**Background**

A workshop that supplies science centres wants a life-size humanoid exhibit that drives about on tracks, greets visitors, turns its head, gestures and speaks under remote control. Visitors should see how it is built and driven, and staff should be able to bolt on construction parts they already own. An attendant is always present.

**Goals**

- Height between 1.3 and 1.65 m, with a recognisable face and lit eyes.
- Drive at 0.25 to 0.35 m/s and turn on the spot.
- Turn the head at least 70° each way. Raise each arm at least 65° sideways and 80° forward, and bend each elbow at least 90°, each within 3 s.
- Reach at least 550 mm from shoulder to fingertip. Hold up a 50 g object; the hands need not grip.
- Give half an hour of intermittent shows per charge.

**Constraints**

- Twenty robots a year.
- Indoors, on level, dry floors.
- With the arms down, at most 700 mm wide and 550 mm deep. At most 15 kg.
- The frame must accept TETRIX MAX parts: 8 mm holes at 16 mm pitch, every second one ringed by 3.7 mm holes on a 16 mm circle, with 6-32 screws.
- It carries the centres' LEGO EV3 controller in the chest, screen visible. The face is 72 x 112 mm, with four 4.8 mm pin holes at 16 mm pitch in each side. The controller has its own cells, speaker and radio.
- The drives run from 12 V.
- A stop button, 750 to 950 mm above the floor, cuts every drive. Pressing it must not tip the robot, and releasing it must not restart anything. Raised arms may sink after a stop, but must not drop freely.

## Design

**What the floor asks of the feet**

I start with turning on the spot, because that loads a tracked base hardest. At the 15 kg limit the weight is 147 N. With a friction of 0.5 and 384 mm between the end idlers, the scrubbing moment is about 0.5 x 147 x 0.384 / 4 = 7.1 N m spread evenly, or 14.1 N m on the end idlers alone.

A 37 mm gear motor gives 0.7 N m steadily. On a 17-tooth sprocket of 34.6 mm pitch radius that is 20 N of pull. One track under the middle of each foot, 160 mm out, gives 2 x 20 x 0.16 = 6.4 N m, which is too little. Two tracks a foot, 60 and 260 mm out, give 2 x 20 x (0.06 + 0.26) = 12.8 N m. So there are four tracks, each with its own motor. A short turn at 14.1 N m takes 0.76 N m of each; the driver cuts at about 1.2.

The motor's free speed of 150 rpm would be 0.54 m/s, so the driver limits the sprocket to about 490°/s, or 0.30 m/s.

The track is a bought chain of 81 nylon links at 12.7 mm pitch, which can be parted anywhere. The motor's shaft sits 7 mm off the gearbox's middle, so turning the motor in its split clamp tensions the track. That takes up about 15 mm, more than one link, so a worn chain can lose a link. Three idlers a track turn on stainless axles in bronze bushes.

**A frame that is also the hole pattern**

Since the centre's own parts must bolt on anywhere, I make the frame from 32 mm channel carrying that pattern on all three walls. It is 1.9 mm aluminium 5052-H32, laser-cut and folded. At twenty robots a year a punching tool has too little to do, and one hole pattern serves seven lengths. Decks and slats are 1.21 mm sheet. The shoulder guards, which take the knocks, are 2.28 mm.

A single post per leg would be lighter. But a 20 N push at the shoulders puts some 11 N m into the foot of each leg. Screws 16 mm apart in one channel would see about 690 N; two posts 96 mm apart carry most of it as a push and a pull of less than 115 N. I double the posts, and accept the weight.

The legs step inward from 128 to 64 mm off the middle, with 96 mm laps. The shoulder beams lie 1,189 mm up and the head ends at 1,465 mm.

**Lifting an arm**

I allow 0.3 kg for the upper arm at 0.2 m, 0.2 kg for forearm and claw at 0.47 m, and the 50 g object at 0.64 m. Held straight out, that is 9.81 x (0.060 + 0.094 + 0.032) = 1.8 N m. The arm also hangs 64 mm outboard of the lift axis, so the lift needs about 1.9 N m at 75°.

I rate a hobby servo at a third of its stall. One 2 N m servo through 40:80 gears gives 2 x 2 x 0.9 / 3 = 1.2 N m, which fails. Two opposed servos, one on each shoulder beam, give 2.4 N m steady and 7.2 N m at stall.

Two servos on one axis can fight each other. The yoke between them therefore hangs on the pilots of two hubs and is driven by shoulder screws in holes 0.23 mm larger. That gives 0.8° each way at each end, and the rear servo is trimmed to the front one.

At stall each end of the yoke takes 3.6 N m through a neck 16 mm wide. In 2.66 mm sheet the shear is 3,600 / (0.3 x 16 x 2.66²) = 106 MPa, or 184 MPa equivalent, against a yield of 193. In 2.28 mm sheet it would be 250 MPa. The stub axles are hardened 42CrMo4.

Each lift servo's pinion hangs 21 mm in front of its plate, so that plate is 3.42 mm thick. I estimate that the mesh opens 0.37 mm at stall, still to be tested. A 1.9 mm plate is 5.8 times softer and would open it 2.2 mm, more than the 1.6 mm working depth of the teeth.

The forward swing has one 3.2 N m servo in the yoke through the same gears: 1.9 N m steady against 1.8 needed. The elbow needs 9.81 x (0.2 x 0.17 + 0.05 x 0.34) = 0.5 N m, so a 2 N m servo drives it directly, rated 0.65. The neck turns on an upright axle through equal gears, so its servo carries none of the head's weight.

At rest, a lever on the yoke bears on a rubber-padded post. It stands 0.8 mm into the pad, to match what the pad and bushes give, so that the arm hangs plumb.

**Small pieces at twenty a year**

Hubs, spacers and tube sockets are turned from 6061-T6; gears of module 0.8 are turned and hobbed. Idlers, sprockets, cases and claws are printed in PA12 powder, which needs no tooling and leaves the shapes free. The claws and the controller's rails share the controller's 4.8 mm pins, so the claws go together, and the controller onto its rails, without screws. The nose is printed ABS, chrome-plated, with an acrylic lens.

**Stopping, and where the button goes**

The 12 V, 3 Ah pack lies in the middle of the pelvis with a 20 A fuse. A relay feeds all the drives. Its coil runs through the main switch, the stop button and a start button that its second contact bridges, so releasing the stop starts nothing. The fallen relay shorts the drives' rail, which brakes the tracks and slows a sinking arm.

The stop button faces upward behind the hips, 862 mm up and 30 mm ahead of the rear idlers' axles. A press goes down between the tracks' ends.

A motor driver sits beside each knee. The servo driver behind the belly is to have three 8 A converters; the boards of all three drivers are still bare. A shoulder with all its servos stalled draws 2 x 2.1 + 2.5 = 6.7 A. Power leads pass the deck in grommets, and P-clips on the legs hold the motors' leads. Servo leads run up the back plate through two more clips, and the elbow's lead is tied behind the front arm tube. The eyes' leads have a slack loop at the neck.

**Building and servicing it**

The feet are built first, with idlers, motors and tracks, then joined by the tie. Legs, pelvis deck, uprights and hip beams follow, then the buttons, back plate, belly, controller and ribs. The shoulder beams go on next; each yoke comes in from outboard and its stub axles are pushed home. Arms and claws are built on the bench. Neck, head and harness come last. The battery charges in place, and servo plugs go in with the driver's lid on.

**Check against the brief**

- Height: met, 1,465 mm of 1,300 to 1,650. Face: met, with a nose and two lamps as eyes.
- Width and depth: met, 634 mm of 700 over the guards and 456 mm of 550 over the tracks.
- Mass: not yet shown to be under 15 kg. My budget is 11.5 kg, and the doubled frame may bring it to about 13. The pieces must be added up and the robot weighed.
- Speed: set to 0.30 m/s; the motors have no encoders, so how well it holds under load is to be tested, and may call for them. Turning: met by calculation, to be tested on carpet.
- Head 80° each way, arms 75° sideways and 90° forward, elbows 100°: met, against 70, 65, 80 and 90°. The swing takes 90 / 45 = 2 s, lift and elbow 1.7 s, and the neck 160 / 60 = 2.7 s from end to end.
- Reach: met, 644 mm against 550. The 50 g object: met, hung on the outer fingers with the forearm raised: the elbow needs 0.5 of its 0.65 N m. Straight forward, the swing needs 1.5 of its 1.9 N m empty; with the object it has little torque to spare.
- Half an hour per charge: to be tested. The pack allows a mean of 6 A.
- Hole pattern (8 mm at 16 mm, 3.8 mm rings), controller (four pins a side, screen forward) and 12 V supply: met.
- Speech: by the controller's speaker and radio, still to be programmed.
- Stop: height, cutting every drive and restart lock met. A press straight down cannot tip the robot; a slanting one is to be tested, but 11.5 x 9.81 x 0.176 / 0.862 = 23 N of level push tips it, so the feet must be longer. How fast a raised arm sinks is to be tested.

The weak spots aren't settled. The robot is tall on a short base: 11.5 x 9.81 x 0.176 / 1.19 = 17 N at the shoulders tips it backward, perhaps 19 N at the higher mass. Even stretched to the 550 mm, with 478 mm between the end idlers and the weight midway, and ballasted to the 15 kg, it would tip at 15 x 9.81 x 0.239 / 1.19 = 30 N, less than a leaning child's push. It has no bumper or range sensor. Its gears are open so that visitors can see them, which leaves pinch points. For all three the attendant alone isn't enough, so each robot needs a barrier, not in the model yet: twelve bought steel crowd-barrier panels, 2.5 m long and 1.1 m high, hooked into a closed square of 7.5 m. Only the attendant stands inside. An arm raised sideways stands out 0.55 m past the tracks, and I allow a visitor who leans over the rail 1.3 m, together 1.85 m. The tracks therefore stay within a line taped to the floor 2 m inside the panels, which leaves 7.5 - 2 x 2 = 3.5 m each way to drive in. A robot that topples reaches 1.5 m from its tracks and falls short of the panels, but not of a visitor who leans over the rail: 1.5 + 1.3 = 2.8 m is more than the 2 m. That risk remains until the line lies 2.8 m inside, which needs a larger square: sixteen panels leave 10 - 2 x 2.8 = 4.4 m, if the buyer has the floor. Only the attendant keeps the robot within the line; at 0.30 m/s it would take 2 / 0.30 = 6.7 s from there to the panels, but a raised arm could meet a leaning visitor after only (2 - 1.85) / 0.30 = 0.5 s. It needs a sensor that stops it at the line, and clear covers on its gears. The yoke has only 5 per cent in hand at stall, and that on a guessed gear loss: it must go to 3.42 mm sheet, with longer shoulder screws, since theirs leave room for only 3.18 mm. The arms have no brakes; if they drop in the test, they need dampers.

design.py (build123d, millimetres) builds the pieces and their assembly, and ends with product, the parts list, where each made piece names the folder of its shop programs. Part 1 of 4:

FILE: design.py
"""Mr. Robot: a life-size tracked humanoid, bolted together from perforated aluminium channel."""

import math
from contextlib import contextmanager

from build123d import *


X, Y, Z = Vector(1, 0, 0), Vector(0, 1, 0), Vector(0, 0, 1)
SIDES = {"left": 1, "right": -1}
BELOW = (Align.CENTER, Align.CENTER, Align.MAX)
ABOVE = (Align.CENTER, Align.CENTER, Align.MIN)

# The construction system: TETRIX MAX hole pattern
CHANNEL = 32
HALF = CHANNEL / 2
SHEET = 1.9  # 2 mm sheet in the nearest stock gauge
SKIN = 1.21  # the flat building plates
BEND_R = 1.9
PITCH = 16
STATION = 2 * PITCH
BIG_HOLE = 8
SMALL_HOLE = 3.8
RING_R = 8
PLATE_W = 64
ANGLE_LEG = 16
ANGLE_HOLE_AT = 10  # from the heel
SLAT_L, SLAT_W = 92, 27
SPLICE_W = 24
CORNER_LEG = 31

# Fasteners: 6-32 UNC
THREAD_D, THREAD_PITCH, TAP_DRILL = 3.5, 0.794, 2.7
HEAD_D, HEAD_H, KEY_AF = 5.7, 3.5, 2.8
NUT_AF, NUT_H = 6.35, 3.2
SET_SCREWS = {"Set screw": ("6-32 x 5/16", THREAD_D, 7.9), "Drive set screw": ("10-32 x 1/4", 4.83, 6.35)}
SCREWS = {"Short screw": ("1/4", 6.35), "Socket screw": ("5/16", 7.9), "Screw": ("3/8", 9.5), "Medium screw": ("1/2", 12.7), "Tube screw": ("3/4", 19.1),
          "Long screw": ("1", 25.4), "Clamp screw": ("1 1/4", 31.8)}
TAPPING_D, TAPPING_L, TAPPING_PILOT, TAPPING_DEPTH = 2.9, 13, 2.3, 9.8
PIN_D, PIN_L, PIN_THREAD, PIN_HEAD = 3.97, 3.18, 4.76, (7.1, 3.2)  # 5/32 x 1/8 inch shoulder screw

# Axles, bushes, hubs and gears
AXLE_D, AXLE_FLAT, AXLE_BORE, AXLE_CHAMFER = 4.7, 0.5, 4.76, 0.4
AXLE_L = 100
DRIVE_AXLE_D, DRIVE_AXLE_L, DRIVE_BORE = 5.96, 96, 6  # shoulders and neck: 0.45 of yield against stalled servos
BUSH_D, BUSH_L, BUSH_FLANGE_D, BUSH_FLANGE = 7.94, 10, 10, 1
HUB_D, HUB_H, PILOT_D, PILOT_H = 22, 8, 7.9, 3
EDGE = 0.4  # lead-in chamfers
END_FLOAT = 0.2  # set at the hubs
PRINT_PLAY = 0.15  # a side, in printed holes
SPACER_D, GUARD_SPACER_BORE = 9.5, 5
GEAR_PILOT_D, GEAR_PILOT_L = 7.96, 5  # on the spacer: it centres the driven gear on the axle
MODULE, GEAR_W, BACKLASH = 0.8, 6, 0.08
MESH_PLAY = 0.1  # on the centres: with the backlash a mesh bears 0.32, and window, pilots and bushes stray by 0.27
PINION_TEETH, GEAR_TEETH = 40, 80
GEAR_HOLE_D, GEAR_HOLE_R, GEAR_HOLES, GEAR_BOLT_HOLE = 16, 20.5, 6, 3.7

# Standard servo with a round metal horn
SERVO_L, SERVO_W, SERVO_UP, SERVO_DOWN = 40.4, 20, 10, 26.7
SERVO_EARS, SERVO_EAR_T, SERVO_HOLES, SERVO_HOLE_D = 54.5, 2.5, (49.5, 10), 4.4
SERVO_OFFSET = 10.1  # from the output to the middle of the case
SERVO_WINDOW = (SERVO_L + 0.3, SERVO_W + 0.3)  # it locates the case
SERVO_BOSS_D, SERVO_BOSS_H, SPLINE_D = 13, 1.6, 5.9
HORN_D, HORN_T, HORN_FACE = 22, 4.5, 18
HORN_SEAT_D, HORN_SEAT = 22.05, 1.2  # a pinion's recess, which centres it on the horn's rim
SERVO_LEAD = (SERVO_OFFSET, 0, 4 - SERVO_DOWN)
GEAR_SPACER_L = HORN_FACE - BUSH_FLANGE - END_FLOAT
DRIVE_H = HORN_FACE + GEAR_W + HUB_H  # from a servo's seat to the face of the driven hub
GEAR_CENTRES = MODULE * (PINION_TEETH + GEAR_TEETH) / 2 + MESH_PLAY
LIFT_SERVO_IN = 20  # inboard of the lift axis: the raised arm swings past the pinion and its plate
LIFT_SERVO_AT = (-LIFT_SERVO_IN, math.sqrt(GEAR_CENTRES**2 - LIFT_SERVO_IN**2))
NECK_SERVO_AT = (0, MODULE * PINION_TEETH + MESH_PLAY)
SERVO_PLATE_BOLT = PITCH + RING_R
SERVO_PLATE_RIM, SERVO_PLATE_CORNER = 3.5, 5
LIFT_PLATE_T = 3.42  # it alone holds a lift servo's overhung pinion in mesh
LIFT_PLATE_FOOT = 10  # below the lift axis

# Feet
FOOT_X, RAIL_OFFSET = 160, 64
RAIL_L, RAIL_Y, AXLE_Z = 416, -16, 36
IDLER_Y = {"front": -208, "middle": -80, "rear": 176}
CROSS_L, CROSS_Y, CROSS_Z = 160, (-80, 112), AXLE_Z + CHANNEL
DECK_L, DECK_Y = 224, 16
DECK_Z = CROSS_Z + HALF + SKIN
BED_L, BED_Y, BED_Z = 192, 32, DECK_Z + HALF
TOE_L, TOE_Y = 144, -120
TIE_L, TIE_Y = 464, -24
MOTOR_Y, MOTOR_FACE = 88, 12
MOTOR_D, MOTOR_GEARS, MOTOR_CAN_D, MOTOR_CAN, MOTOR_CAP = 37, 26, 35, 41, 7
MOTOR_OFFSET, MOTOR_SHAFT_D, MOTOR_SHAFT_L, MOTOR_BOSS_H = 7, 6, 19, 2
MOTOR_FACE_HOLES = (15.5, 6, 2.5, 5)  # the gearbox's unused M3 holes: radius, count, diameter and depth
MOUNT_L, MOUNT_T, MOUNT_FOOT, MOUNT_AXIS, MOUNT_WALL = 76, 9.53, 24, 28, 6
MOUNT_BOLTS, MOUNT_BORE, MOUNT_SLIT, MOUNT_SLIT_Z, MOUNT_HEEL = 64, 37.05, 1.5, 16, 6
MOTOR_Z = BED_Z + HALF + MOUNT_AXIS
MOTOR_TURN = -68  # of the shaft about the clamp's middle; turning it takes up 15 mm of track, more than a link, or gives 1.5
TRACK_W, TRACK_OFFSET = 36, 36
LINKS, LINK_PITCH, LINK_GAP = 81, 12.7, 0.5  # 1/2 inch tread links
LINK_UNDER, LINK_T = 2.3, 1.2  # from the hinges to the plate, and its thickness
RIB_H, RIB_ROOT, RIB_TIP = 2, 3.4, 2.4
KNUCKLE_R, KNUCKLE_W, LINK_PIN_D = 2, 7, 2
GUIDE_H, GUIDE_T, GUIDE_ROOT, GUIDE_TIP = 5.5, 1.6, 7.6, 4  # two fins on each link straddle the sprocket
WHEEL_W, WHEEL_RIM, WHEEL_WEB, WHEEL_PLAY = 30, 6.5, 2, 0.5
IDLER_R = AXLE_Z - KNUCKLE_R - LINK_UNDER - LINK_T - RIB_H
IDLER_BOSS_D, IDLER_L = 11, TRACK_W + 2 - 2 * END_FLOAT
SPROCKET_TEETH, SPROCKET_W, SPROCKET_WEB, SPROCKET_BOSS_D = 17, 8, 6, 28
TOOTH_TIP, TOOTH_FLANK = 1.3, 12  # over the pitch circle, and the angle at which a tooth meets a link
SPROCKET_R = LINK_PITCH / 2 / math.sin(math.pi / SPROCKET_TEETH)
SPROCKET_AT = (MOTOR_Y + MOTOR_OFFSET * math.cos(math.radians(MOTOR_TURN)), MOTOR_Z + MOTOR_OFFSET * math.sin(math.radians(MOTOR_TURN)))
SPROCKET_SEAT = MOTOR_FACE + MOTOR_BOSS_H + 1 + HUB_H  # from the rail's middle

# Legs and pelvis
LEG_Y = 48
POST_X, SHIN_X, INNER_X = 128, 96, 64
POST_L, SHIN_L, THIGH_L, LAP = 224, 416, 288, 96
THIGH_PIECES = (160, 32, 96)
SHIN_FOOT = DECK_Z + POST_L - LAP
THIGH_FOOT = SHIN_FOOT + SHIN_L - LAP
PELVIS_Z = THIGH_FOOT + THIGH_L
HIP_L, HIP_Z = 288, PELVIS_Z - HALF
KNEE_DRIVER_Z = SHIN_FOOT + 256
TORSO_Y = LEG_Y + CHANNEL
TORSO_DEPTH = 2 * (TORSO_Y + HALF)
BATTERY = (114, 46, 46)
TIE_W, TIE_T, BATTERY_TIES = 4.8, 1.3, (-16, 16)
TIE_SLOT = (6, 3)
PACK_SOCKET, PACK_FUSE, PACK_FUSE_X = (16, 8, 10), (22, 9, 12), 36  # keyed socket for the harness or the charger, and the fuse holder
COIL_FUSE = (11, 4, 4)
RELAY, POWER_BLOCK, TAB_T, BLOCK_X = (44, 36, 46), (44, 36, 44), 2, 96
BLOCK_SOCKETS, BLOCK_SOCKET = (10, 16), (7, 4, 8)  # pitch and size of the eight push-on terminals
GROMMET_HOLE, GROMMET_BORE, GROMMET_D, GROMMET_LIP = 16, 12, 20, 1.5
SWITCH_BOX, SWITCH_TILT, SWITCH_AT = (44, 38, 22), 31, (-33, HIP_Z - 72)
SWITCH_CUT, SWITCH_OFFSET = (19.2, 13), -7  # cut-out of a 21 x 15 rocker switch
SWITCH_VENT = (15, -14, 2.5)  # a hole in the box's face, and its diameter
SWITCH_BOLTS = [(-INNER_X, HIP_Z - 88), (RING_R - INNER_X, HIP_Z - 96)]
REAR_HIP_Y = TORSO_Y + CHANNEL
BUTTON_PLATE_W, BUTTON_Y, BUTTON_RIM = 96, 146, 19  # behind the hips, but ahead of the rear idlers: a press goes into the floor
STOP_HOLE, STOP_PANEL, STOP_BLOCK = 22.3, 2, (10, 38, 34)
STOP_TERMINAL = (13, 39)  # from the middle of a contact block, and below the panel
START_X, START_HOLE = -34, 16.2

# Start button
START_BARREL = 16  # barrel thread, major diameter
START_HEAD = 18  # head diameter
START_HEAD_H = 2  # head height
START_BUTTON = 12  # button diameter
START_RAISE = 0.3  # how far the button stands above the head
START_TRAVEL = 2.5  # button travel
START_THREAD_L = 15  # threaded length behind the panel's front
START_DEPTH = 26  # depth behind the panel's front, without the tabs
START_TABS = [[-4.0, 0], [0, 0], [4.0, 0]]  # tabs' places, x and y
START_TAB_L = 7  # tab length
START_NUT = 18  # nut across flats
START_PANEL = 2  # panel thickness for which the nut is drawn
START_RING = []  # diameter of the light ring, on lit sizes

# Driver cases and their boards
CASE_W, CASE_L, CASE_LOW, CASE_HIGH, CASE_STEP, CASE_WALL = 68, 70, 19, 26, 5, 2
CASE_SIDE_HOLES = {-1: (-22, 8, 2), 1: (7, 8, 2)}  # one in each side of a knee's case: place, height and diameter
CASE_FLOOR, CASE_EARS, CASE_BOLTS, CASE_SEAT = 2.5, (92, 44), (80, 32), 2.4
BOARD_W, BOARD_L, BOARD_T, BOARD_R, BOARD_Z = 62, 64, 1.6, 2, 5
BOARD_HOLES, BOARD_HOLE_D = (54, 56), 3.2
CASE_MOUTH, MOUTH_LOW, MOUTH_HIGH = 44, 10.4, 15  # cable openings at both ends
PLUG_H, PLUG_POLES, PLUG_DEPTH = 4, 5, 10
MOTOR_BOARD_PLUGS = {"power": -8.5, "bus": 11.75, "motor": 11}  # across the board
SERVO_BOARD_PLUGS = {"power": -2, "bus": 14.25, "eyes": -16.25}
SERVO_CASE_H, SERVO_PLUG_PITCH, SERVO_PLUG_Y, SERVO_PLUG_H = 20, 5, 25, 9
SERVO_SLOT, SERVO_KEY = (3, 8.3), 0.9  # for a JR servo plug, whose two bevels key it

# Torso
UPRIGHT_L = 416
SHOULDER_Z = HIP_Z + UPRIGHT_L - CHANNEL
BEAM_L, BEAM_Y = 416, (-LEG_Y, TORSO_Y + CHANNEL)
BELLY_L, BELLY_Z, SLATS = 160, HIP_Z + 128, 5
RIB_X, RIB_R = 170, 61
RIB_Z = (HIP_Z + 224, HIP_Z + 304)
BACK_W, BACK_L, BACK_Z = 160, 224, HIP_Z + 224
BACK_BOLTS = (-104, 40, 88)
SERVO_DRIVER_Z, BACK_NOTCH = BACK_Z - 80, (64, 66)  # the notch lays the screws of the case open
BRICK_W, BRICK_L, BRICK_BACK, BRICK_FACE, BRICK_Z = 72, 112, 18, 26, HIP_Z + 304
BRICK_HOOD, BRICK_BAND, BRICK_SCREEN, BRICK_KEYS = (64, 54, 4), 16, (48, 30), (0, -17)
BRICK_GROOVE, BRICK_WAIST = (1.5, 1), 4  # from the screen down to the keys; where the cover steps in above the band
BRICK_PINS, RAIL_T, RAIL_BOLT = (-24, -8, 8, 24), 4, 40

# Shoulders
LIFT_X, ARM_Y = 176, 16
YOKE_Y = sum(BEAM_Y) / 2
YOKE_FLOAT = 0.8  # takes up the frame's tolerances; the gears' hubs set the end play
YOKE_L = BEAM_Y[1] - BEAM_Y[0] - CHANNEL - 2 * (BUSH_FLANGE + YOKE_FLOAT + HUB_H)
YOKE_T, YOKE_BEND_R = 2.66, 2.66  # each lift servo's torque twists the neck of a tab
YOKE_W = 27  # both walls hold the swing servo's case, and so take the tooth force in their own planes
YOKE_DEPTH, YOKE_TOP, YOKE_TAB_W, YOKE_WALL_L = 20, 13, 16, YOKE_L - 7.5
YOKE_NECK, YOKE_FOOT = YOKE_TAB_W, YOKE_WALL_L - 4  # what the corners' reliefs leave of the bends of a tab and of a wall
YOKE_SLOPE = (44, 23)  # the walls fall away toward the front: length and drop
YOKE_RELIEF, YOKE_RELIEF_R = (8, 7.5), 2  # round, since the lift's torque passes these corners
YOKE_RELIEF_H = 8  # from the underside to past the bends
YOKE_PIN_HOLE = 4.2  # 0.8 degrees of play each way at each end, so that the two lift servos don't work against each other
REST_X, REST_D, REST_L, REST_FOOT = 40, 16, 14, 2  # the padded post, inboard of the lift axis, on which the hanging arm rests
REST_STEM, REST_PAD_BORE = 9.4, 9  # the rubber is stretched 4 per cent
LEVER_REACH, LEVER_W, LEVER_ROOT = 43, 7, 16  # the yoke's lever that meets it
REST_PRELOAD = 0.8  # the lever stands into the pad by what pad, yoke and bushes give under the arm's weight: the arm hangs plumb, clear of the thigh
ARM_X = LIFT_X + 64
ARM_OFFSET = ARM_X - LIFT_X - YOKE_W / 2 - DRIVE_H  # from the back of the arm's head to its tubes
OMNI_D, OMNI_DISC_R, OMNI_T, OMNI_TURN = 102, 48, 9, {"left": 135, "right": 0}
ROLLERS, ROLLER_D, ROLLER_L, ROLLER_CROWN, ROLLER_PIN_D, ROLLER_PIN_L = 10, 15, 18, 0.8, 3, 2.5
ROLLER_AT = (OMNI_D - ROLLER_D) / 2
OMNI_BOLT_R, OMNI_POCKET = 29, 4.4
GUARD_REACH, GUARD_DROP, GUARD_R, GUARD_SPACER_L = 76, 126, 61, 12
GUARD_T = 2.28  # the guards take the knocks

# Arms and claws
ARM_CHANNEL_L, TUBE_Y = 96, 32
ARM_HEAD, ARM_HEAD_WALL, ARM_HEAD_L = 31.75, 3.175, 88  # 1 1/4 x 1/8 inch channel
TUBE_D, TUBE_WALL, UPPER_TUBE_L, FORE_TUBE_L = 15.875, 1.2, 220, 145  # 5/8 inch tube
SOCKET_D, SOCKET_FLOOR = 22, 9
SPIGOT_D, SPIGOT_L, SOCKET_THREAD, SOCKET_DRILLED = 13.25, 14, 6, 7.3  # the cross screw squeezes the tube onto the solid spigot
TUBE_HOLE_AT = 6.5
ELBOW_CHANNEL_Z = SHOULDER_Z - ARM_HEAD / 2 - HALF - UPPER_TUBE_L - 2 * SOCKET_FLOOR
ELBOW_DROP = 18
ELBOW_Y, ELBOW_Z = ARM_Y - RING_R - SERVO_OFFSET, ELBOW_CHANNEL_Z - HALF - ELBOW_DROP
FORK_GAP, FORK_W, FORK_L = 53, 28, 48
BRACKET_OUT, BRACKET_IN = FORK_GAP / 2 - HORN_FACE, 0.6 - FORK_GAP / 2
BRACKET_L, BRACKET_CHEEK_L, BRACKET_DEPTH = 58, 36, 29
PIVOT_D, PIVOT_L, PIVOT_FLANGE_D, PIVOT_FLANGE = 7.75, 3.1, 11, 1.2
COVER_T, COVER_W, COVER_TOP, COVER_REACH, COVER_BOLT = 2.5, 49, 12.5, 17.5, 18
WRIST_Z = ELBOW_Z - FORK_L - FORE_TUBE_L - SOCKET_FLOOR + TUBE_HOLE_AT
PEG_PITCH, PEG_HOLE, PEG_D, BEAM_W, BEAM_T = 8, 4.76, 4.85, 7.8, 7.8  # LEGO Technic beam and pin; the holes are reamed 3/16 inch
PEG_LIP_D, PEG_LIP, PEG_SEAT_D, PEG_SEAT = 5.4, 0.6, 6.2, 0.8  # a pin's lips spring out into the counterbores
PEG_COLLAR_D, PEG_COLLAR = 5.9, 1.5  # it lies in the counterbores between two beams
WRIST_BEAM_X, WRIST_HOLES, WRIST_DROP = 22, 7, 32
ADAPTER_D, ADAPTER_SEAT, SLEEVE_W, SLEEVE_L = 24, 14, 12, 36
SLEEVE_DEPTH = 2 * (BEAM_T - PEG_SEAT)
OUTER_ROOT, OUTER_ANGLE, INNER_ROOT, INNER_ANGLE = (38, -34), 48, (-18, -14), 14
PALM_PEGS = {"Blue peg": [(16, -16)], "Red peg": [(24, 0), (-8, -16)]}
CLAW_HOOK = (46, -98)  # with the forearm raised, a light thing hangs here on the outer fingers

# Neck and head
NECK_Y, NECK_L, SUPPORT_L = 16, 160, 192
NECK_Z = SHOULDER_Z + 2 * CHANNEL
HEAD_TURN = -5
HEAD_BAR_L = 96
HEAD_BAR_Z = NECK_Z + HALF + SHEET + DRIVE_H + HALF
HEAD_FOOT = HEAD_BAR_Z + HALF + 2
HEAD_FLAT, HEAD_R = 64, 61
HEAD_DEPTH = 2 * HEAD_R - SKIN
HEAD_ROWS = [HEAD_FOOT + PITCH + STATION * k for k in range(4)]
FACE_L, BRIDGE_H = 192, 88
BRIDGE_BOLT, BRIDGE_WINDOW, BRIDGE_WINDOW_Y = 24, (44, 30), 34
EYE_X, EYE, EYE_FOOT = 48, (38, 20, 9), 3
NOSE_ROWS = [(0, 1, 2), (20, 9, 8), (46, 14, 13), (76, 16, 17), (96, 16, 15), (116, 15, 6)]  # height, half width, depth
NOSE_NOTCH, NOSE_SCREW_AT, NOSE_SEAT = 23, 81, 7
NOSE_FACET, NOSE_SLOPE = 5.5, 6.8  # the flat round the lens: its depth at the tip, and its angle
LENS_FOOT, LENS_TOP, LENS_T = (24, 4), (68, 9), 3  # height and radius of its two ends

# Cables
POWER_WIRE, COIL_WIRE, BUS_LEAD, SERVO_WIRE, EYE_LEAD = 2.6, 1.6, 3.5, 1.5, 2
P_CLIP_NYLON_D, P_CLIP_NYLON_W, P_CLIP_NYLON_T, P_CLIP_NYLON_BEND = 6, 10, 1.2, 1
P_CLIP_NYLON_HOLE, P_CLIP_NYLON_HX, P_CLIP_NYLON_END = 4.4, 11.0, 16.0
CLIP_AXIS, CLIP_LEGS = P_CLIP_NYLON_D / 2 + P_CLIP_NYLON_T, 2 * P_CLIP_NYLON_T + 0.2
BACK_CLIP = (STATION + RING_R, TORSO_Y - HALF - SKIN, BACK_Z + 96)  # the screw's place
POST_CLIP = (POST_X + RING_R * math.sqrt(0.5), LEG_Y + HALF - SHEET, DECK_Z + 144 + RING_R * math.sqrt(0.5))


# ---------------------------------------------------------------- hole patterns

def at(point, z=Z, x=None):
    return Location(Plane(origin=Vector(point), x_dir=x, z_dir=z))


def polar(radius, angle, centre=(0, 0)):
    return centre[0] + radius * math.cos(math.radians(angle)), centre[1] + radius * math.sin(math.radians(angle))


def row(length, step=STATION):
    """Places at even steps along a piece that is centred on 0, the first one a pitch from its end."""
    return [s - length / 2 for s in range(PITCH, round(length), step)]


def ring(x=0, y=0, count=8):
    """One large hole with its small ones, each as (x, y, diameter)."""
    return [(x, y, BIG_HOLE)] + [(*polar(RING_R, 360 * k / count, (x, y)), SMALL_HOLE) for k in range(count)]


def channel_holes(length):
    """Rings of eight and of four in turn, with a plain large hole between them."""
    stations = row(length)
    return [h for k, x in enumerate(stations) for h in ring(x, 0, 4 if k % 2 else 8)] + [(x + PITCH, 0, BIG_HOLE) for x in stations[:-1]]


def bush_seats(length):
    """The places along a channel where both flanges are reamed in line, for the bushes of idlers, shoulders and neck."""
    seats = {RAIL_L: [y - RAIL_Y for y in IDLER_Y.values()] + [LIFT_X], NECK_L: [0]}.get(length, [])
    return sorted({way * x for x in seats for way in (-1, 1)})


def plate_stations(length, width):
    return [(x, y) for x in row(length) for y in row(width)]


def plate_holes(length, width):
    return [h for x, y in plate_stations(length, width) for h in ring(x, y)]


def servo_holes(x=0, y=0):
    """The four ear holes round the middle of a servo's case."""
    return [(x + i * SERVO_HOLES[0] / 2, y + k * SERVO_HOLES[1] / 2, SMALL_HOLE) for i in (-1, 1) for k in (-1, 1)]


def discs(holes, plane=Plane.XY):
    return Sketch([Face(Wire.make_circle(d / 2, Plane(plane.from_local_coords((x, y)), plane.x_dir, plane.z_dir))) for x, y, d in holes])


def bent_section(corners, thickness=SHEET, radius=BEND_R):
    """The section of sheet whose middle runs through these corners."""
    with BuildSketch() as section:
        with BuildLine():
            FilletPolyline(*corners, radius=radius + thickness / 2)
        trace(line_width=thickness)
    return section.sketch


# ---------------------------------------------------------------- channels, angles and plates

def make_channel(length):
    """Along x, open toward +z."""
    mid = HALF - SHEET / 2
    with BuildPart() as channel:
        extrude(Plane.YZ * bent_section([(-mid, HALF), (-mid, -mid), (mid, -mid), (mid, HALF)]), amount=length / 2, both=True)
        for plane in (Plane.XY.offset(-HALF), Plane.XZ.offset(-HALF)):
            extrude(discs(channel_holes(length), plane), amount=CHANNEL, mode=Mode.SUBTRACT, clean=False)
    return channel.part


def make_channel_32():
    return make_channel(32)


def make_channel_96():
    return make_channel(96)


def make_channel_160():
    return make_channel(160)


def make_channel_192():
    return make_channel(192)


def make_channel_224():
    return make_channel(224)


def make_channel_288():
    return make_channel(288)


def make_channel_416():
    return make_channel(416)


def angle_holes(length):
    return [(x + RING_R - length / 2, ANGLE_HOLE_AT, SMALL_HOLE) for x in range(0, length, PITCH)]


def make_angle(length):
    """Along x, its heel on the x axis, its legs toward +y and +z."""
    with BuildPart() as angle:
        extrude(Plane.YZ * bent_section([(ANGLE_LEG, SHEET / 2), (SHEET / 2, SHEET / 2), (SHEET / 2, ANGLE_LEG)]), amount=length / 2, both=True)
        for plane in (Plane.XY, Plane.XZ):
            extrude(discs(angle_holes(length), plane), amount=SHEET, both=True, mode=Mode.SUBTRACT, clean=False)
    return angle.part


def make_toe_angle():
    return make_angle(TOE_L)


def make_foot_tie():
    return make_angle(TIE_L)


def make_corner_bracket():
    """Its inner faces lie on z = 0 and y = 0."""
    with BuildPart() as bracket:
        extrude(Plane.YZ * bent_section([(CORNER_LEG, -SHEET / 2), (-SHEET / 2, -SHEET / 2), (-SHEET / 2, CORNER_LEG)]), amount=HALF, both=True)
        extrude(discs(ring(0, HALF + BEND_R)), amount=-SHEET, mode=Mode.SUBTRACT)
        extrude(discs(ring(0, HALF), Plane.XZ), amount=SHEET, mode=Mode.SUBTRACT)
    return bracket.part


def perforated(outline, holes, thickness=SHEET):
    with BuildPart() as plate:
        extrude(outline, amount=thickness)
        extrude(discs(holes), amount=thickness, mode=Mode.SUBTRACT, clean=False)
    return plate.part


def make_slat():
    with BuildSketch() as outline:
        SlotOverall(SLAT_L, SLAT_W)
    return perforated(outline.sketch, ring(-STATION, 0, 4) + ring(STATION, 0, 4), SKIN)


def make_splice():
    with BuildSketch() as outline:
        SlotOverall(2 * STATION + SPLICE_W, SPLICE_W)
    return perforated(outline.sketch, [h for x in row(LAP) for h in ring(x, 0, 4)])


def make_foot_deck():
    with BuildSketch() as outline:
        RectangleRounded(CROSS_L, DECK_L, 2)
    return perforated(outline.sketch, plate_holes(CROSS_L, DECK_L), SKIN)


def make_pelvis_deck():
    notches = [(i * INNER_X, k * TORSO_Y) for i in (-1, 1) for k in (-1, 1)]
    grommets = [(i * SHIN_X, k * LEG_Y) for i in (-1, 1) for k in (-1, 1)]
    with BuildSketch() as outline:
        RectangleRounded(HIP_L, TORSO_DEPTH, 2)
        with Locations(notches):
            Rectangle(CHANNEL + 1, CHANNEL + 1, mode=Mode.SUBTRACT)
        with Locations([(x, k * (BATTERY[1] + TIE_T) / 2) for x in BATTERY_TIES for k in (-1, 1)]):
            Rectangle(*TIE_SLOT, mode=Mode.SUBTRACT)
    rings = [h for p in plate_stations(HIP_L, TORSO_DEPTH) if p not in notches + grommets for h in ring(*p)]
    return perforated(outline.sketch, rings + [(x, y, GROMMET_HOLE) for x, y in grommets], SKIN)


def make_back_plate():
    with BuildSketch() as outline:
        RectangleRounded(BACK_W, BACK_L, 2)
        with Locations((0, -BACK_L / 2)):
            RectangleRounded(BACK_NOTCH[0], 2 * BACK_NOTCH[1], 3, mode=Mode.SUBTRACT)
    rings = [h for x, y in plate_stations(BACK_W, BACK_L) if abs(x) > BACK_NOTCH[0] / 2 or y > BACK_NOTCH[1] - BACK_L / 2 for h in ring(x, y)]
    return perforated(outline.sketch, rings + [(x, y + SERVO_DRIVER_Z - BACK_Z, SMALL_HOLE) for x, y in case_bolts()], SKIN)


def button_bolts():
    return [(i * STATION, REAR_HIP_Y + k * RING_R - BUTTON_Y) for k in (-1, 1) for i in (-1, 1)]


def make_button_plate():
    """Lies on the rear hip beam, with the stop button at the origin."""
    with BuildSketch() as outline:
        with Locations((0, BUTTON_RIM)):
            RectangleRounded(BUTTON_PLATE_W, BUTTON_RIM + BUTTON_Y - REAR_HIP_Y + HALF - 2, 6, align=(Align.CENTER, Align.MAX))
    return perforated(outline.sketch, [(0, 0, STOP_HOLE), (START_X, 0, START_HOLE)] + [(x, y, SMALL_HOLE) for x, y in button_bolts()])


def make_face_plate():
    with BuildSketch() as outline:
        RectangleRounded(PLATE_W, FACE_L, 3)
    return perforated(outline.sketch, plate_holes(PLATE_W, FACE_L), SKIN)


def servo_plate(output, thickness=SHEET, foot=HALF):
    """Ties a servo, whose output lies at this place, to the bush of the axle at the origin."""
    x, y = output[0] - SERVO_OFFSET, output[1]
    with BuildSketch() as outline:
        with Locations((0, HALF)):
            Rectangle(PLATE_W, HALF + foot, align=(Align.CENTER, Align.MAX))
        with Locations((x, 0)):
            Rectangle(BRACKET_L, y + SERVO_WINDOW[1] / 2 + SERVO_PLATE_RIM, align=(Align.CENTER, Align.MIN))
        top = outline.vertices().group_by(Axis.Y)[-1]
        fillet(top, SERVO_PLATE_CORNER)
        fillet([corner for corner in outline.vertices() if corner.Y < top[0].Y - 2 * SERVO_PLATE_CORNER], 2)
        with Locations((x, y)):
            Rectangle(*SERVO_WINDOW, mode=Mode.SUBTRACT)
    return perforated(outline.sketch, [(0, 0, BIG_HOLE), (-SERVO_PLATE_BOLT, 0, SMALL_HOLE), (SERVO_PLATE_BOLT, 0, SMALL_HOLE)] + servo_holes(x, y), thickness)


def make_lift_plate():
    return servo_plate(LIFT_SERVO_AT, LIFT_PLATE_T, LIFT_PLATE_FOOT)


def make_neck_plate():
    return servo_plate(NECK_SERVO_AT)


# ---------------------------------------------------------------- rolled plates

def rib_path():
    y = (TORSO_DEPTH + SKIN) / 2
    with BuildLine() as path:
        FilletPolyline((INNER_X - HALF, -y), (RIB_X, -y), (RIB_X, y), (INNER_X - HALF, y), radius=RIB_R)
    return path.wire()


def head_band_path():
    with BuildLine() as path:
        Line((0, -HEAD_R), (HEAD_FLAT, -HEAD_R))
        CenterArc((HEAD_FLAT, 0), HEAD_R, -90, 180)
        Line((HEAD_FLAT, HEAD_R), (0, HEAD_R))
    return path.wire()


def guard_path():
    with BuildLine() as path:
        FilletPolyline((-HALF, 0), (GUARD_REACH, 0), (GUARD_REACH, GUARD_DROP), radius=GUARD_R)
    return path.wire()


def rolled_holes(length):
    """Two rows of rings along the developed strip, counted from both of its ends."""
    half = range(PITCH, round(length / 2), STATION)
    return [h for s in [*half, *(length - s for s in half)] for y in (-PITCH, PITCH) for h in ring(s, y)]


def rolled_plate(path, thickness=SKIN):
    """A perforated strip, as wide as a plate along z, that follows the path."""
    punches = []
    for s, z, d in rolled_holes(path.length):
        share = s / path.length
        punches.append(Face(Wire.make_circle(d / 2, Plane(path @ share + Z * z - (path % share).cross(Z) * thickness, Z, (path % share).cross(Z)))))
    with BuildPart() as plate:
        with BuildSketch():
            trace(path.edges(), line_width=thickness)
        extrude(amount=PLATE_W / 2, both=True)
        extrude(Sketch(punches), amount=2 * thickness, mode=Mode.SUBTRACT, clean=False)
    return plate.part


def make_rib():
    return rolled_plate(rib_path())


def make_head_band():
    return rolled_plate(head_band_path())


def make_shoulder_guard():
    return rolled_plate(guard_path(), GUARD_T)


# ---------------------------------------------------------------- bent brackets

def yoke_wall_holes():
    """In a long wall, about the yoke's middle: the swing axle's bush and the servo's ears."""
    return [(ARM_Y - YOKE_Y, 0, BIG_HOLE)] + servo_holes(yoke_window())


def yoke_window():
    return ARM_Y - YOKE_Y + GEAR_CENTRES - SERVO_OFFSET


def yoke_tab_holes():
    """For a hub's pilot and its two driving pins."""
    return [(0, 0, BIG_HOLE), (0, -RING_R, YOKE_PIN_HOLE), (0, RING_R, YOKE_PIN_HOLE)]


def yoke_lever():
    """Across the rear tab, about the lift axis; its inboard end lies under the padded post."""
    top = REST_PRELOAD - REST_D / 2
    bottom = top - LEVER_W
    half = [(LEVER_REACH, bottom), (LEVER_REACH, top), (REST_X - REST_D / 2, top), (YOKE_TAB_W / 2, bottom + LEVER_ROOT)]
    with BuildSketch() as lever:
        Polygon(*half, *[(-u, v) for u, v in reversed(half)], align=None)
        tips = lever.vertices().group_by(Axis.X)
        fillet(tips[0] + tips[-1], 2)
    return lever.sketch


def yoke_slope():
    """What is cut off a long wall's upper front corner."""
    front, (length, drop) = -YOKE_WALL_L / 2, YOKE_SLOPE
    return [(front, YOKE_TOP), (front, YOKE_TOP - drop), (front + length, YOKE_TOP)]


def make_shoulder_yoke():
    """A folded tray along x, which is the lift axis. Both long walls are alike, so that it serves either side.

    It hangs on the pilots of two hubs and is driven by their pins, so that it floats and the two stub axles needn't lie in line.
    """
    wall, end, floor = (YOKE_W - YOKE_T) / 2, (YOKE_L - YOKE_T) / 2, YOKE_T / 2 - YOKE_DEPTH
    with BuildPart() as yoke:
        extrude(Plane.YZ * bent_section([(-wall, YOKE_TOP), (-wall, floor), (wall, floor), (wall, YOKE_TOP)], YOKE_T, YOKE_BEND_R), amount=YOKE_WALL_L / 2, both=True)
        extrude(Plane.XZ * bent_section([(-end, YOKE_TOP), (-end, floor), (end, floor), (end, YOKE_TOP)], YOKE_T, YOKE_BEND_R), amount=YOKE_TAB_W / 2, both=True)
        extrude(Plane.YZ.offset(YOKE_L / 2) * yoke_lever(), amount=YOKE_T, dir=-X)
        extrude(discs(yoke_wall_holes(), Plane.XZ), amount=HALF, both=True, mode=Mode.SUBTRACT)
        with BuildSketch(Plane.XZ):
            with Locations((yoke_window(), 0)):
                Rectangle(*SERVO_WINDOW)
            Polygon(*yoke_slope(), align=None)
        extrude(amount=HALF, both=True, mode=Mode.SUBTRACT)
        extrude(discs(yoke_tab_holes(), Plane.YZ), amount=YOKE_L / 2, both=True, mode=Mode.SUBTRACT)
        with BuildPart(mode=Mode.SUBTRACT) as reliefs:
            with Locations((0, 0, -YOKE_DEPTH)):
                with GridLocations(YOKE_FOOT + YOKE_RELIEF[0], YOKE_NECK + YOKE_RELIEF[1], 2, 2):
                    Box(*YOKE_RELIEF, 2 * YOKE_RELIEF_H)
            fillet(reliefs.edges(), YOKE_RELIEF_R)
    return yoke.part


def make_elbow_bracket():
    """Its back lies on z = 0. The cheek at +y takes the servo's ears, the one at -y the pivot."""
    with BuildPart() as bracket:
        outer, inner = BRACKET_OUT - SHEET / 2, BRACKET_IN + SHEET / 2
        extrude(Plane.YZ * bent_section([(inner, BRACKET_DEPTH), (inner, SHEET / 2), (outer, SHEET / 2), (outer, BRACKET_DEPTH)]), amount=BRACKET_L / 2, both=True)
        with BuildSketch(Plane.XZ.offset(-BRACKET_OUT)):
            with Locations((0, ELBOW_DROP - SERVO_WINDOW[1] / 2)):
                Rectangle(SERVO_WINDOW[0], BRACKET_DEPTH, align=(Align.CENTER, Align.MIN))
        extrude(amount=SHEET, mode=Mode.SUBTRACT)
        extrude(discs(servo_holes(0, ELBOW_DROP), Plane.XZ.offset(-BRACKET_OUT)), amount=SHEET, mode=Mode.SUBTRACT)
        with BuildSketch(Plane.XZ.offset(-BRACKET_IN)):
            for k in (-1, 1):
                Polygon((k * BRACKET_L / 2, ELBOW_DROP), (k * BRACKET_L / 2, BRACKET_DEPTH), (k * BRACKET_CHEEK_L / 2, BRACKET_DEPTH), align=None)
            with Locations((-SERVO_OFFSET, ELBOW_DROP), (SERVO_OFFSET, ELBOW_DROP)):
                Circle(SMALL_HOLE / 2)
        extrude(amount=-SHEET, mode=Mode.SUBTRACT)
        extrude(discs([(-PITCH, 0, SMALL_HOLE), (PITCH, 0, SMALL_HOLE)]), amount=SHEET, mode=Mode.SUBTRACT)
    return bracket.part


def fork_base_holes():
    return [(0, 0, BIG_HOLE)] + [(k * x, 0, SMALL_HOLE) for x in (RING_R, COVER_BOLT) for k in (-1, 1)]


def make_elbow_fork():
    """Its base lies on z = 0, and the elbow's axis runs along x."""
    cheek, top = (FORK_GAP + SHEET) / 2, FORK_L + FORK_W / 2
    with BuildPart() as fork:
        extrude(Plane.XZ * bent_section([(-cheek, top), (-cheek, SHEET / 2), (cheek, SHEET / 2), (cheek, top)]), amount=FORK_W / 2, both=True)
        with BuildSketch(Plane.YZ):
            with Locations((0, FORK_L)):
                Rectangle(FORK_W, FORK_W, align=(Align.CENTER, Align.MIN))
                Circle(FORK_W / 2, mode=Mode.SUBTRACT)
        extrude(amount=FORK_GAP, both=True, mode=Mode.SUBTRACT)
        extrude(discs(ring(0, FORK_L, 4), Plane.YZ), amount=FORK_GAP, both=True, mode=Mode.SUBTRACT)
        extrude(discs(fork_base_holes()), amount=SHEET, mode=Mode.SUBTRACT)
    return fork.part


def bridge_leg_holes():
    """In each leg, by height over the bridge's base: in line with the rings of the head's bands."""
    return [h for z in HEAD_ROWS[:2] for x in (-PITCH, PITCH) for h in ring(x, z - HEAD_BAR_Z - HALF, 4)] + [
        (x, HEAD_ROWS[2] - HEAD_BAR_Z - HALF - RING_R, SMALL_HOLE) for x in (-PITCH, PITCH)]


def bridge_base_holes():
    return [(0, 0, BIG_HOLE), (-BRIDGE_BOLT, 0, SMALL_HOLE), (BRIDGE_BOLT, 0, SMALL_HOLE)]


def bridge_windows():
    with BuildSketch() as windows:
        with Locations((0, -BRIDGE_WINDOW_Y), (0, BRIDGE_WINDOW_Y)):
            RectangleRounded(*BRIDGE_WINDOW, 6)
    return windows.sketch


def make_head_bridge():
    leg = (HEAD_DEPTH - SHEET) / 2
    with BuildPart() as bridge:
        extrude(Plane.YZ * bent_section([(-leg, BRIDGE_H), (-leg, SHEET / 2), (leg, SHEET / 2), (leg, BRIDGE_H)]), amount=PLATE_W / 2, both=True)
        extrude(discs(bridge_leg_holes(), Plane.XZ), amount=HEAD_R, both=True, mode=Mode.SUBTRACT)
        extrude(discs(bridge_base_holes()), amount=SHEET, mode=Mode.SUBTRACT)
        extrude(bridge_windows(), amount=SHEET, mode=Mode.SUBTRACT)
    return bridge.part


def mount_outline():
    with BuildSketch() as outline:
        Rectangle(MOUNT_L, MOUNT_HEEL, align=(Align.CENTER, Align.MIN))
        Rectangle(MOUNT_L / 2, MOUNT_FOOT, align=(Align.MIN, Align.MIN))
        with Locations((0, MOUNT_AXIS)):
            Circle(MOTOR_D / 2 + MOUNT_WALL)
        fillet([corner for height in (MOUNT_HEEL, MOUNT_FOOT) for corner in outline.vertices().filter_by_position(Axis.Y, height - 0.1, height + 0.1)], 1.5)
    return outline.sketch


def make_motor_mount():
    """A split clamp that stands on y = 0; the screw at +x draws the slit shut."""
    with BuildPart() as mount:
        with BuildSketch():
            add(mount_outline())
            with Locations((0, MOUNT_AXIS)):
                Circle(MOUNT_BORE / 2, mode=Mode.SUBTRACT)
            with Locations((0, MOUNT_SLIT_Z)):
                Rectangle(MOUNT_L, MOUNT_SLIT, align=(Align.MIN, Align.CENTER), mode=Mode.SUBTRACT)
        extrude(amount=MOUNT_T / 2, both=True)
        extrude(discs([(k * MOUNT_BOLTS / 2, 0, SMALL_HOLE) for k in (-1, 1)], Plane.XZ), amount=-MOUNT_FOOT, mode=Mode.SUBTRACT)
    return mount.part


def arm_head_holes():
    """In the web, for the hub; in both flanges, for the tube sockets below and the guard above."""
    web = [(0, 0, BIG_HOLE), (0, -RING_R, SMALL_HOLE), (0, RING_R, SMALL_HOLE)]
    stations = [(k * TUBE_Y, i * RING_R) for k in (-1, 1) for i in (-1, 1)] + [(k * (TUBE_Y - RING_R), 0) for k in (-1, 1)]
    return web, [(x, ARM_OFFSET + z, SMALL_HOLE) for x, z in stations]


def make_arm_head():
    """Stock channel along x, its back on z = 0: thick enough to bear the lift servos' stall."""
    web, flanges = arm_head_holes()
    with BuildPart() as head:
        with BuildSketch(Plane.YZ):
            Rectangle(ARM_HEAD, ARM_HEAD, align=(Align.CENTER, Align.MIN))
            with Locations((0, ARM_HEAD_WALL)):
                Rectangle(ARM_HEAD - 2 * ARM_HEAD_WALL, ARM_HEAD, align=(Align.CENTER, Align.MIN), mode=Mode.SUBTRACT)
        extrude(amount=ARM_HEAD_L / 2, both=True)
        extrude(discs(web), amount=ARM_HEAD_WALL, mode=Mode.SUBTRACT)
        extrude(discs(flanges, Plane.XZ), amount=HALF, both=True, mode=Mode.SUBTRACT)
    return head.part


# ---------------------------------------------------------------- turned pieces

def revolved(profile):
    """A solid about z from corners (radius, z)."""
    with BuildPart() as part:
        with BuildSketch(Plane.XZ):
            Polygon(*profile, align=None)
        revolve(axis=Axis.Z)
    return part.part


def axle(d, length):
    with BuildPart() as rod:
        Cylinder(d / 2, length, align=ABOVE)
        chamfer(rod.edges().filter_by(GeomType.CIRCLE), AXLE_CHAMFER)
        with Locations((d / 2 - AXLE_FLAT, 0, 0)):
            Box(d, d, length, align=(Align.MIN, Align.CENTER, Align.MIN), mode=Mode.SUBTRACT)
    return rod.part


def make_axle():
    return axle(AXLE_D, AXLE_L)


def make_drive_axle():
    return axle(DRIVE_AXLE_D, DRIVE_AXLE_L)


def hub_threads():
    """The four tapped holes lie between the directions of the set screw, which is at +x."""
    return [polar(RING_R, 45 + 90 * k) for k in range(4)]


def hub(bore, set_screw):
    """Its face is z = 0, with the pilot above and the body below."""
    with BuildPart() as part:
        Cylinder(HUB_D / 2, HUB_H, align=BELOW)
        chamfer(part.edges().filter_by(GeomType.CIRCLE), EDGE)
        Cylinder(PILOT_D / 2, PILOT_H, align=ABOVE)
        chamfer(part.edges().group_by(Axis.Z)[-1], EDGE / 2)
        Cylinder(bore / 2, 2 * HUB_H, mode=Mode.SUBTRACT)
        chamfer(part.edges().group_by(Axis.Z)[0].sort_by(SortBy.LENGTH)[0], EDGE)
        extrude(discs([(x, y, THREAD_D) for x, y in hub_threads()]), amount=-HUB_H, mode=Mode.SUBTRACT)
        extrude(discs([(0, -HUB_H / 2, SET_SCREWS[set_screw][1])], Plane.YZ), amount=HUB_D, mode=Mode.SUBTRACT)
    return part.part


def make_axle_hub():
    return hub(AXLE_BORE, "Set screw")


def make_drive_hub():
    """For the motors' 6 mm shafts and the drive axles."""
    return hub(DRIVE_BORE, "Drive set screw")


def make_drive_bush():
    """The flange stands on z = 0."""
    with BuildPart() as bush:
        Cylinder(BUSH_D / 2, BUSH_L, align=BELOW)
        chamfer(bush.edges().group_by(Axis.Z)[0], EDGE / 2)
        Cylinder(BUSH_FLANGE_D / 2, BUSH_FLANGE, align=ABOVE)
        Cylinder(DRIVE_BORE / 2, 2 * BUSH_L, mode=Mode.SUBTRACT)
    return bush.part


def make_gear_spacer():
    """Stands on z = 0; its pilot, on top, fills the gear's bore."""
    with BuildPart() as spacer:
        Cylinder(SPACER_D / 2, GEAR_SPACER_L, align=ABOVE)
        chamfer(spacer.edges().group_by(Axis.Z)[0], EDGE)
        Cylinder(GEAR_PILOT_D / 2, GEAR_SPACER_L + GEAR_PILOT_L, align=ABOVE)
        chamfer(spacer.edges().group_by(Axis.Z)[-1], EDGE)
        Cylinder(DRIVE_BORE / 2, GEAR_SPACER_L + GEAR_PILOT_L, align=ABOVE, mode=Mode.SUBTRACT)
    return spacer.part


def make_guard_spacer():
    with BuildPart() as spacer:
        Cylinder(SPACER_D / 2, GUARD_SPACER_L, align=ABOVE)
        chamfer(spacer.edges().filter_by(GeomType.CIRCLE), EDGE)
        Cylinder(GUARD_SPACER_BORE / 2, GUARD_SPACER_L, align=ABOVE, mode=Mode.SUBTRACT)
    return spacer.part


def make_rest_post():
    """Its foot stands on z = 0."""
    with BuildPart() as post:
        Cylinder(REST_D / 2, REST_FOOT, align=ABOVE)
        Cylinder(REST_STEM / 2, REST_L, align=ABOVE)
        chamfer(post.edges().group_by(Axis.Z)[-1], EDGE)
        Cylinder(SMALL_HOLE / 2, REST_L, align=ABOVE, mode=Mode.SUBTRACT)
    return post.part


def make_elbow_pivot():
    """A bronze sleeve that the screw holds against the bracket, at z = 0."""
    with BuildPart() as pivot:
        Cylinder(PIVOT_D / 2, PIVOT_L, align=ABOVE)
        chamfer(pivot.edges().group_by(Axis.Z)[0], EDGE / 2)
        with Locations((0, 0, PIVOT_L)):
            Cylinder(PIVOT_FLANGE_D / 2, PIVOT_FLANGE, align=ABOVE)
        Cylinder(SMALL_HOLE / 2, PIVOT_L + PIVOT_FLANGE, align=ABOVE, mode=Mode.SUBTRACT)
    return pivot.part


def involute_outline(teeth):
    """20 degree involute teeth, the first one on +x."""
    pitch_r = MODULE * teeth / 2
    base_r, root_r, tip_r = pitch_r * math.cos(math.radians(20)), pitch_r - 1.25 * MODULE, pitch_r + MODULE

    def half_angle(r):
        pressure = math.acos(min(base_r / r, 1))
        return math.degrees((math.pi * MODULE - BACKLASH * 2) / (4 * pitch_r) + math.tan(math.radians(20)) - math.radians(20) - math.tan(pressure) + pressure)

    edges = []
    for k in range(teeth):
        a = 360 * k / teeth
        rise, fall = ([polar(r, a + way * half_angle(r)) for r in (root_r, pitch_r, tip_r)] for way in (-1, 1))
        edges += [Edge.make_three_point_arc(*rise), Edge.make_line(rise[2], fall[2]), Edge.make_three_point_arc(*fall[::-1]),
                  Edge.make_line(fall[0], polar(root_r, a + 360 / teeth - half_angle(root_r)))]
    return Face(Wire(edges))


def gear_holes(teeth):
    bolts = [(*polar(RING_R, 90 * k), GEAR_BOLT_HOLE) for k in range(4)]
    return [(0, 0, BIG_HOLE)] + bolts + [(*polar(GEAR_HOLE_R, 360 * k / GEAR_HOLES), GEAR_HOLE_D) for k in range(GEAR_HOLES) if teeth == GEAR_TEETH]


def make_pinion():
    """The floor of its recess is z = 0."""
    with BuildPart() as pinion:
        add(perforated(involute_outline(PINION_TEETH), gear_holes(PINION_TEETH), GEAR_W + HORN_SEAT).moved(Pos(0, 0, -HORN_SEAT)))
        Cylinder(HORN_SEAT_D / 2, HORN_SEAT, align=BELOW, mode=Mode.SUBTRACT)
    return pinion.part


def make_gear():
    return perforated(involute_outline(GEAR_TEETH), gear_holes(GEAR_TEETH), GEAR_W)

def tube(length):
    with BuildPart() as part:
        with BuildSketch():
            Circle(TUBE_D / 2)
            Circle(TUBE_D / 2 - TUBE_WALL, mode=Mode.SUBTRACT)
        extrude(amount=length)
        extrude(discs([(0, z, SMALL_HOLE) for z in (TUBE_HOLE_AT, length - TUBE_HOLE_AT)], Plane.YZ), amount=TUBE_D, both=True, mode=Mode.SUBTRACT)
    return part.part


def make_upper_arm_tube():
    return tube(UPPER_TUBE_L)


def make_forearm_tube():
    return tube(FORE_TUBE_L)


def make_tube_socket():
    """A collar on z = 0 with two tapped holes below, and a spigot for the tube with a cross hole along x."""
    with BuildPart() as socket:
        Cylinder(SOCKET_D / 2, SOCKET_FLOOR, align=ABOVE)
        chamfer(socket.edges().filter_by(GeomType.CIRCLE), EDGE)
        Cylinder(SPIGOT_D / 2, SOCKET_FLOOR + SPIGOT_L, align=ABOVE)
        chamfer(socket.edges().group_by(Axis.Z)[-1], EDGE)
        extrude(discs([(0, SOCKET_FLOOR + TUBE_HOLE_AT, SMALL_HOLE)], Plane.YZ), amount=SOCKET_D, both=True, mode=Mode.SUBTRACT)
        extrude(discs([(k * RING_R, 0, THREAD_D) for k in (-1, 1)]), amount=SOCKET_THREAD, mode=Mode.SUBTRACT)
        extrude(discs([(k * RING_R, 0, TAP_DRILL) for k in (-1, 1)]), amount=SOCKET_DRILLED, mode=Mode.SUBTRACT)
    return socket.part


def make_omni_roller():
    """A barrel about z with a pin at each end."""
    end_r = ROLLER_D / 2 - ROLLER_CROWN
    with BuildPart() as roller:
        with BuildSketch(Plane.XZ):
            with BuildLine():
                ThreePointArc((end_r, -ROLLER_L / 2), (ROLLER_D / 2, 0), (end_r, ROLLER_L / 2))
                Polyline((end_r, ROLLER_L / 2), (0, ROLLER_L / 2), (0, -ROLLER_L / 2), (end_r, -ROLLER_L / 2))
            make_face()
        revolve(axis=Axis.Z)
        Cylinder(ROLLER_PIN_D / 2, ROLLER_L + 2 * ROLLER_PIN_L)
    return roller.part


# ---------------------------------------------------------------- tracks

def track_runs():
    """The line of the track's hinges, anticlockwise in (y, z): each wheel's centre and pitch radius, and the angles at which the track meets and leaves it."""
    wheels = [(SPROCKET_AT, SPROCKET_R), *(((IDLER_Y[end], AXLE_Z), IDLER_R + KNUCKLE_R) for end in ("front", "rear"))]
    normals = []
    for (a, ra), (b, rb) in zip(wheels, wheels[1:] + wheels[:1]):
        normals.append(math.degrees(math.atan2(b[1] - a[1], b[0] - a[0]) - math.acos((ra - rb) / math.dist(a, b))))
    return [(centre, r, normals[k - 1], normals[k - 1] + (normals[k] - normals[k - 1]) % 360) for k, (centre, r) in enumerate(wheels)]


def track_line():
    """That closed line, from the middle of the sprocket's wrap."""
    runs = track_runs()
    (centre, r, a, b), edges = runs[0], []
    runs = [(centre, r, (a + b) / 2, b), *runs[1:], (centre, r, a, (a + b) / 2)]
    for (centre, r, a, b), after in zip(runs, runs[1:] + [None]):
        edges.append(Edge.make_three_point_arc(polar(r, a, centre), polar(r, (a + b) / 2, centre), polar(r, b, centre)))
        if after:
            edges.append(Edge.make_line(polar(r, b, centre), polar(after[1], after[2], after[0])))
    return Wire(edges)


def link_places():
    """Each link's own hinge, with x toward the next one, a pitch away."""
    line, run, hinges = track_line(), 0, []
    for _ in range(LINKS):
        hinges.append(line @ (run / line.length))
        run += LINK_PITCH
        run += LINK_PITCH - (line @ min(run / line.length, 1) - hinges[-1]).length
    return [at(a, Z, b - a) for a, b in zip(hinges, hinges[1:] + hinges[:1])]


def tread_link():
    """A ribbed plate at -y, with two lugs and their pin at the origin, and at +x the barrel on which the sprocket's teeth push."""
    middle, tread = LINK_PITCH / 2, -LINK_UNDER - LINK_T
    with BuildPart() as link:
        with BuildSketch():
            with Locations((middle, tread)):
                Rectangle(LINK_PITCH - LINK_GAP, LINK_T, align=(Align.CENTER, Align.MIN))
                with GridLocations(middle, 0, 2, 1):
                    Polygon((-RIB_ROOT / 2, 0), (-RIB_TIP / 2, -RIB_H), (RIB_TIP / 2, -RIB_H), (RIB_ROOT / 2, 0), align=None)
        extrude(amount=TRACK_W / 2, both=True)
        for x, way, z0, z1 in ((LINK_PITCH, -1, 0, TRACK_W / 2 - KNUCKLE_W - LINK_GAP), (0, 1, TRACK_W / 2 - KNUCKLE_W, TRACK_W / 2)):
            with BuildSketch(Plane.XY.offset(z0), Plane.XY.offset(-z1)):
                with Locations((x, 0)):
                    Circle(KNUCKLE_R)
                with Locations((x + way * (KNUCKLE_R + LINK_GAP / 2) / 2, -LINK_UNDER / 2)):
                    Rectangle(KNUCKLE_R - LINK_GAP / 2, LINK_UNDER)
            extrude(amount=z1 - z0)
        Cylinder(LINK_PIN_D / 2, TRACK_W - KNUCKLE_W)
        lane = SPROCKET_W / 2 + WHEEL_PLAY
        with BuildSketch(Plane.XY.offset(lane), Plane.XY.offset(-lane - GUIDE_T)):
            with Locations((middle, 0)):
                Polygon((-GUIDE_ROOT / 2, -LINK_UNDER), (GUIDE_ROOT / 2, -LINK_UNDER), (GUIDE_TIP / 2, GUIDE_H), (-GUIDE_TIP / 2, GUIDE_H), align=None)
        extrude(amount=GUIDE_T)
    return link.part


def make_track():
    link, places = tread_link(), link_places()
    with BuildPart() as track:
        add([place * link for place in places], clean=False)
    return track.part


def make_idler():
    """About z, centred; the groove guides the links' fins, and the bore has the axle's flat."""
    groove = SPROCKET_W + 2 * GUIDE_T + 4 * WHEEL_PLAY
    with BuildPart() as idler:
        with BuildSketch(Plane.XZ):
            Rectangle(IDLER_R, WHEEL_WEB, align=(Align.MIN, Align.CENTER))
            Rectangle(IDLER_BOSS_D / 2, IDLER_L, align=(Align.MIN, Align.CENTER))
            with Locations((IDLER_R, 0)):
                Rectangle(WHEEL_WEB, WHEEL_W, align=(Align.MAX, Align.CENTER))
                Rectangle(WHEEL_RIM, groove + 2 * WHEEL_WEB, align=(Align.MAX, Align.CENTER))
                Rectangle(WHEEL_RIM - WHEEL_WEB, groove, align=(Align.MAX, Align.CENTER), mode=Mode.SUBTRACT)
        revolve(axis=Axis.Z)
        with BuildSketch():
            Circle(AXLE_D / 2 + PRINT_PLAY)
            with Locations((AXLE_D / 2 - AXLE_FLAT + PRINT_PLAY, 0)):
                Rectangle(AXLE_D, AXLE_D, align=(Align.MIN, Align.CENTER), mode=Mode.SUBTRACT)
            with PolarLocations((IDLER_R - WHEEL_RIM + IDLER_BOSS_D / 2) / 2, 5):
                Circle(5.5)
        extrude(amount=IDLER_L, both=True, mode=Mode.SUBTRACT)
    return idler.part


def make_sprocket():
    """About z, centred on the track, with a gap between two teeth on +x; its cupped boss sits on the motor's hub."""
    seat, gap_r = SPROCKET_SEAT - TRACK_OFFSET, KNUCKLE_R + PRINT_PLAY
    rim = SPROCKET_R - gap_r - WHEEL_WEB
    with BuildPart() as sprocket:
        with BuildSketch(Plane.XZ):
            with Locations((0, seat)):
                Rectangle(SPROCKET_BOSS_D / 2, -seat, align=(Align.MIN, Align.MIN))
            Rectangle(rim, SPROCKET_WEB / 2, align=(Align.MIN, Align.CENTER))
            with Locations((rim, 0)):
                Rectangle(SPROCKET_R + TOOTH_TIP - rim, SPROCKET_W, align=(Align.MIN, Align.CENTER))
            with Locations((0, seat + SPROCKET_WEB)):
                Rectangle(HUB_D / 2 + WHEEL_PLAY, TRACK_W, align=(Align.MIN, Align.MIN), mode=Mode.SUBTRACT)
        revolve(axis=Axis.Z)
        foot = polar(gap_r, 90 + TOOTH_FLANK)
        top = polar(2 * gap_r, TOOTH_FLANK, foot)
        with BuildSketch():
            with PolarLocations(SPROCKET_R, SPROCKET_TEETH):
                Circle(gap_r)
                Polygon((foot[0], -foot[1]), (top[0], -top[1]), top, foot, align=None)
        extrude(amount=SPROCKET_W, both=True, mode=Mode.SUBTRACT)
        holes = [(0, 0, PILOT_D + 2 * PRINT_PLAY)] + [(x, y, SMALL_HOLE) for x, y in hub_threads()] + [(*polar((rim + SPROCKET_BOSS_D / 2) / 2, 45 * k), 11) for k in range(8)]
        extrude(discs(holes), amount=TRACK_W, both=True, mode=Mode.SUBTRACT)
    return sprocket.part


# ---------------------------------------------------------------- printed pieces

def omni_bolts():
    return [polar(OMNI_BOLT_R, 60 + 120 * k) for k in range(3)]


def roller_angles():
    return [90 + 360 * k / ROLLERS for k in range(ROLLERS)]


def make_omni_disc():
    """Half a wheel; two of them meet at z = 0 and shut the rollers' pins in."""
    with BuildPart() as disc:
        Cylinder(OMNI_DISC_R, OMNI_T, align=ABOVE)
        chamfer(disc.edges().group_by(Axis.Z)[-1], 2)
        with BuildSketch():  # hollow inside
            Circle(ROLLER_AT - ROLLER_D / 2 - 3)
            Circle(HUB_D / 2 + 1, mode=Mode.SUBTRACT)
            with Locations(omni_bolts()):
                Circle(6, mode=Mode.SUBTRACT)
        extrude(amount=OMNI_T - 2, mode=Mode.SUBTRACT)
        with PolarLocations(ROLLER_AT, ROLLERS, roller_angles()[0]):
            Box(ROLLER_D + 1.5, ROLLER_L + 0.8, 2 * OMNI_T, mode=Mode.SUBTRACT)
            Cylinder(ROLLER_PIN_D / 2 + PRINT_PLAY, ROLLER_L + 2 * ROLLER_PIN_L + 0.6, rotation=(90, 0, 0), mode=Mode.SUBTRACT)
        holes = [(0, 0, PILOT_D + 2 * PRINT_PLAY), *ring()[1:]] + [(x, y, SMALL_HOLE) for x, y in omni_bolts()] + [(*polar(OMNI_BOLT_R - 3, 120 * k), 3) for k in range(3)]
        extrude(discs(holes), amount=OMNI_T, mode=Mode.SUBTRACT)
        with BuildSketch(Plane.XY.offset(OMNI_T)):
            with Locations(omni_bolts()):
                RegularPolygon(NUT_AF / 2 + PRINT_PLAY, 6, major_radius=False)
        extrude(amount=-OMNI_POCKET, mode=Mode.SUBTRACT)
    return disc.part


def peg_seats(places):
    """The counterbores at both faces of a beam that is centred on z = 0, to be extruded upward."""
    return Sketch([face for z in (-BEAM_T / 2, BEAM_T / 2 - PEG_SEAT) for face in discs([(x, y, PEG_SEAT_D) for x, y in places], Plane.XY.offset(z)).faces()])
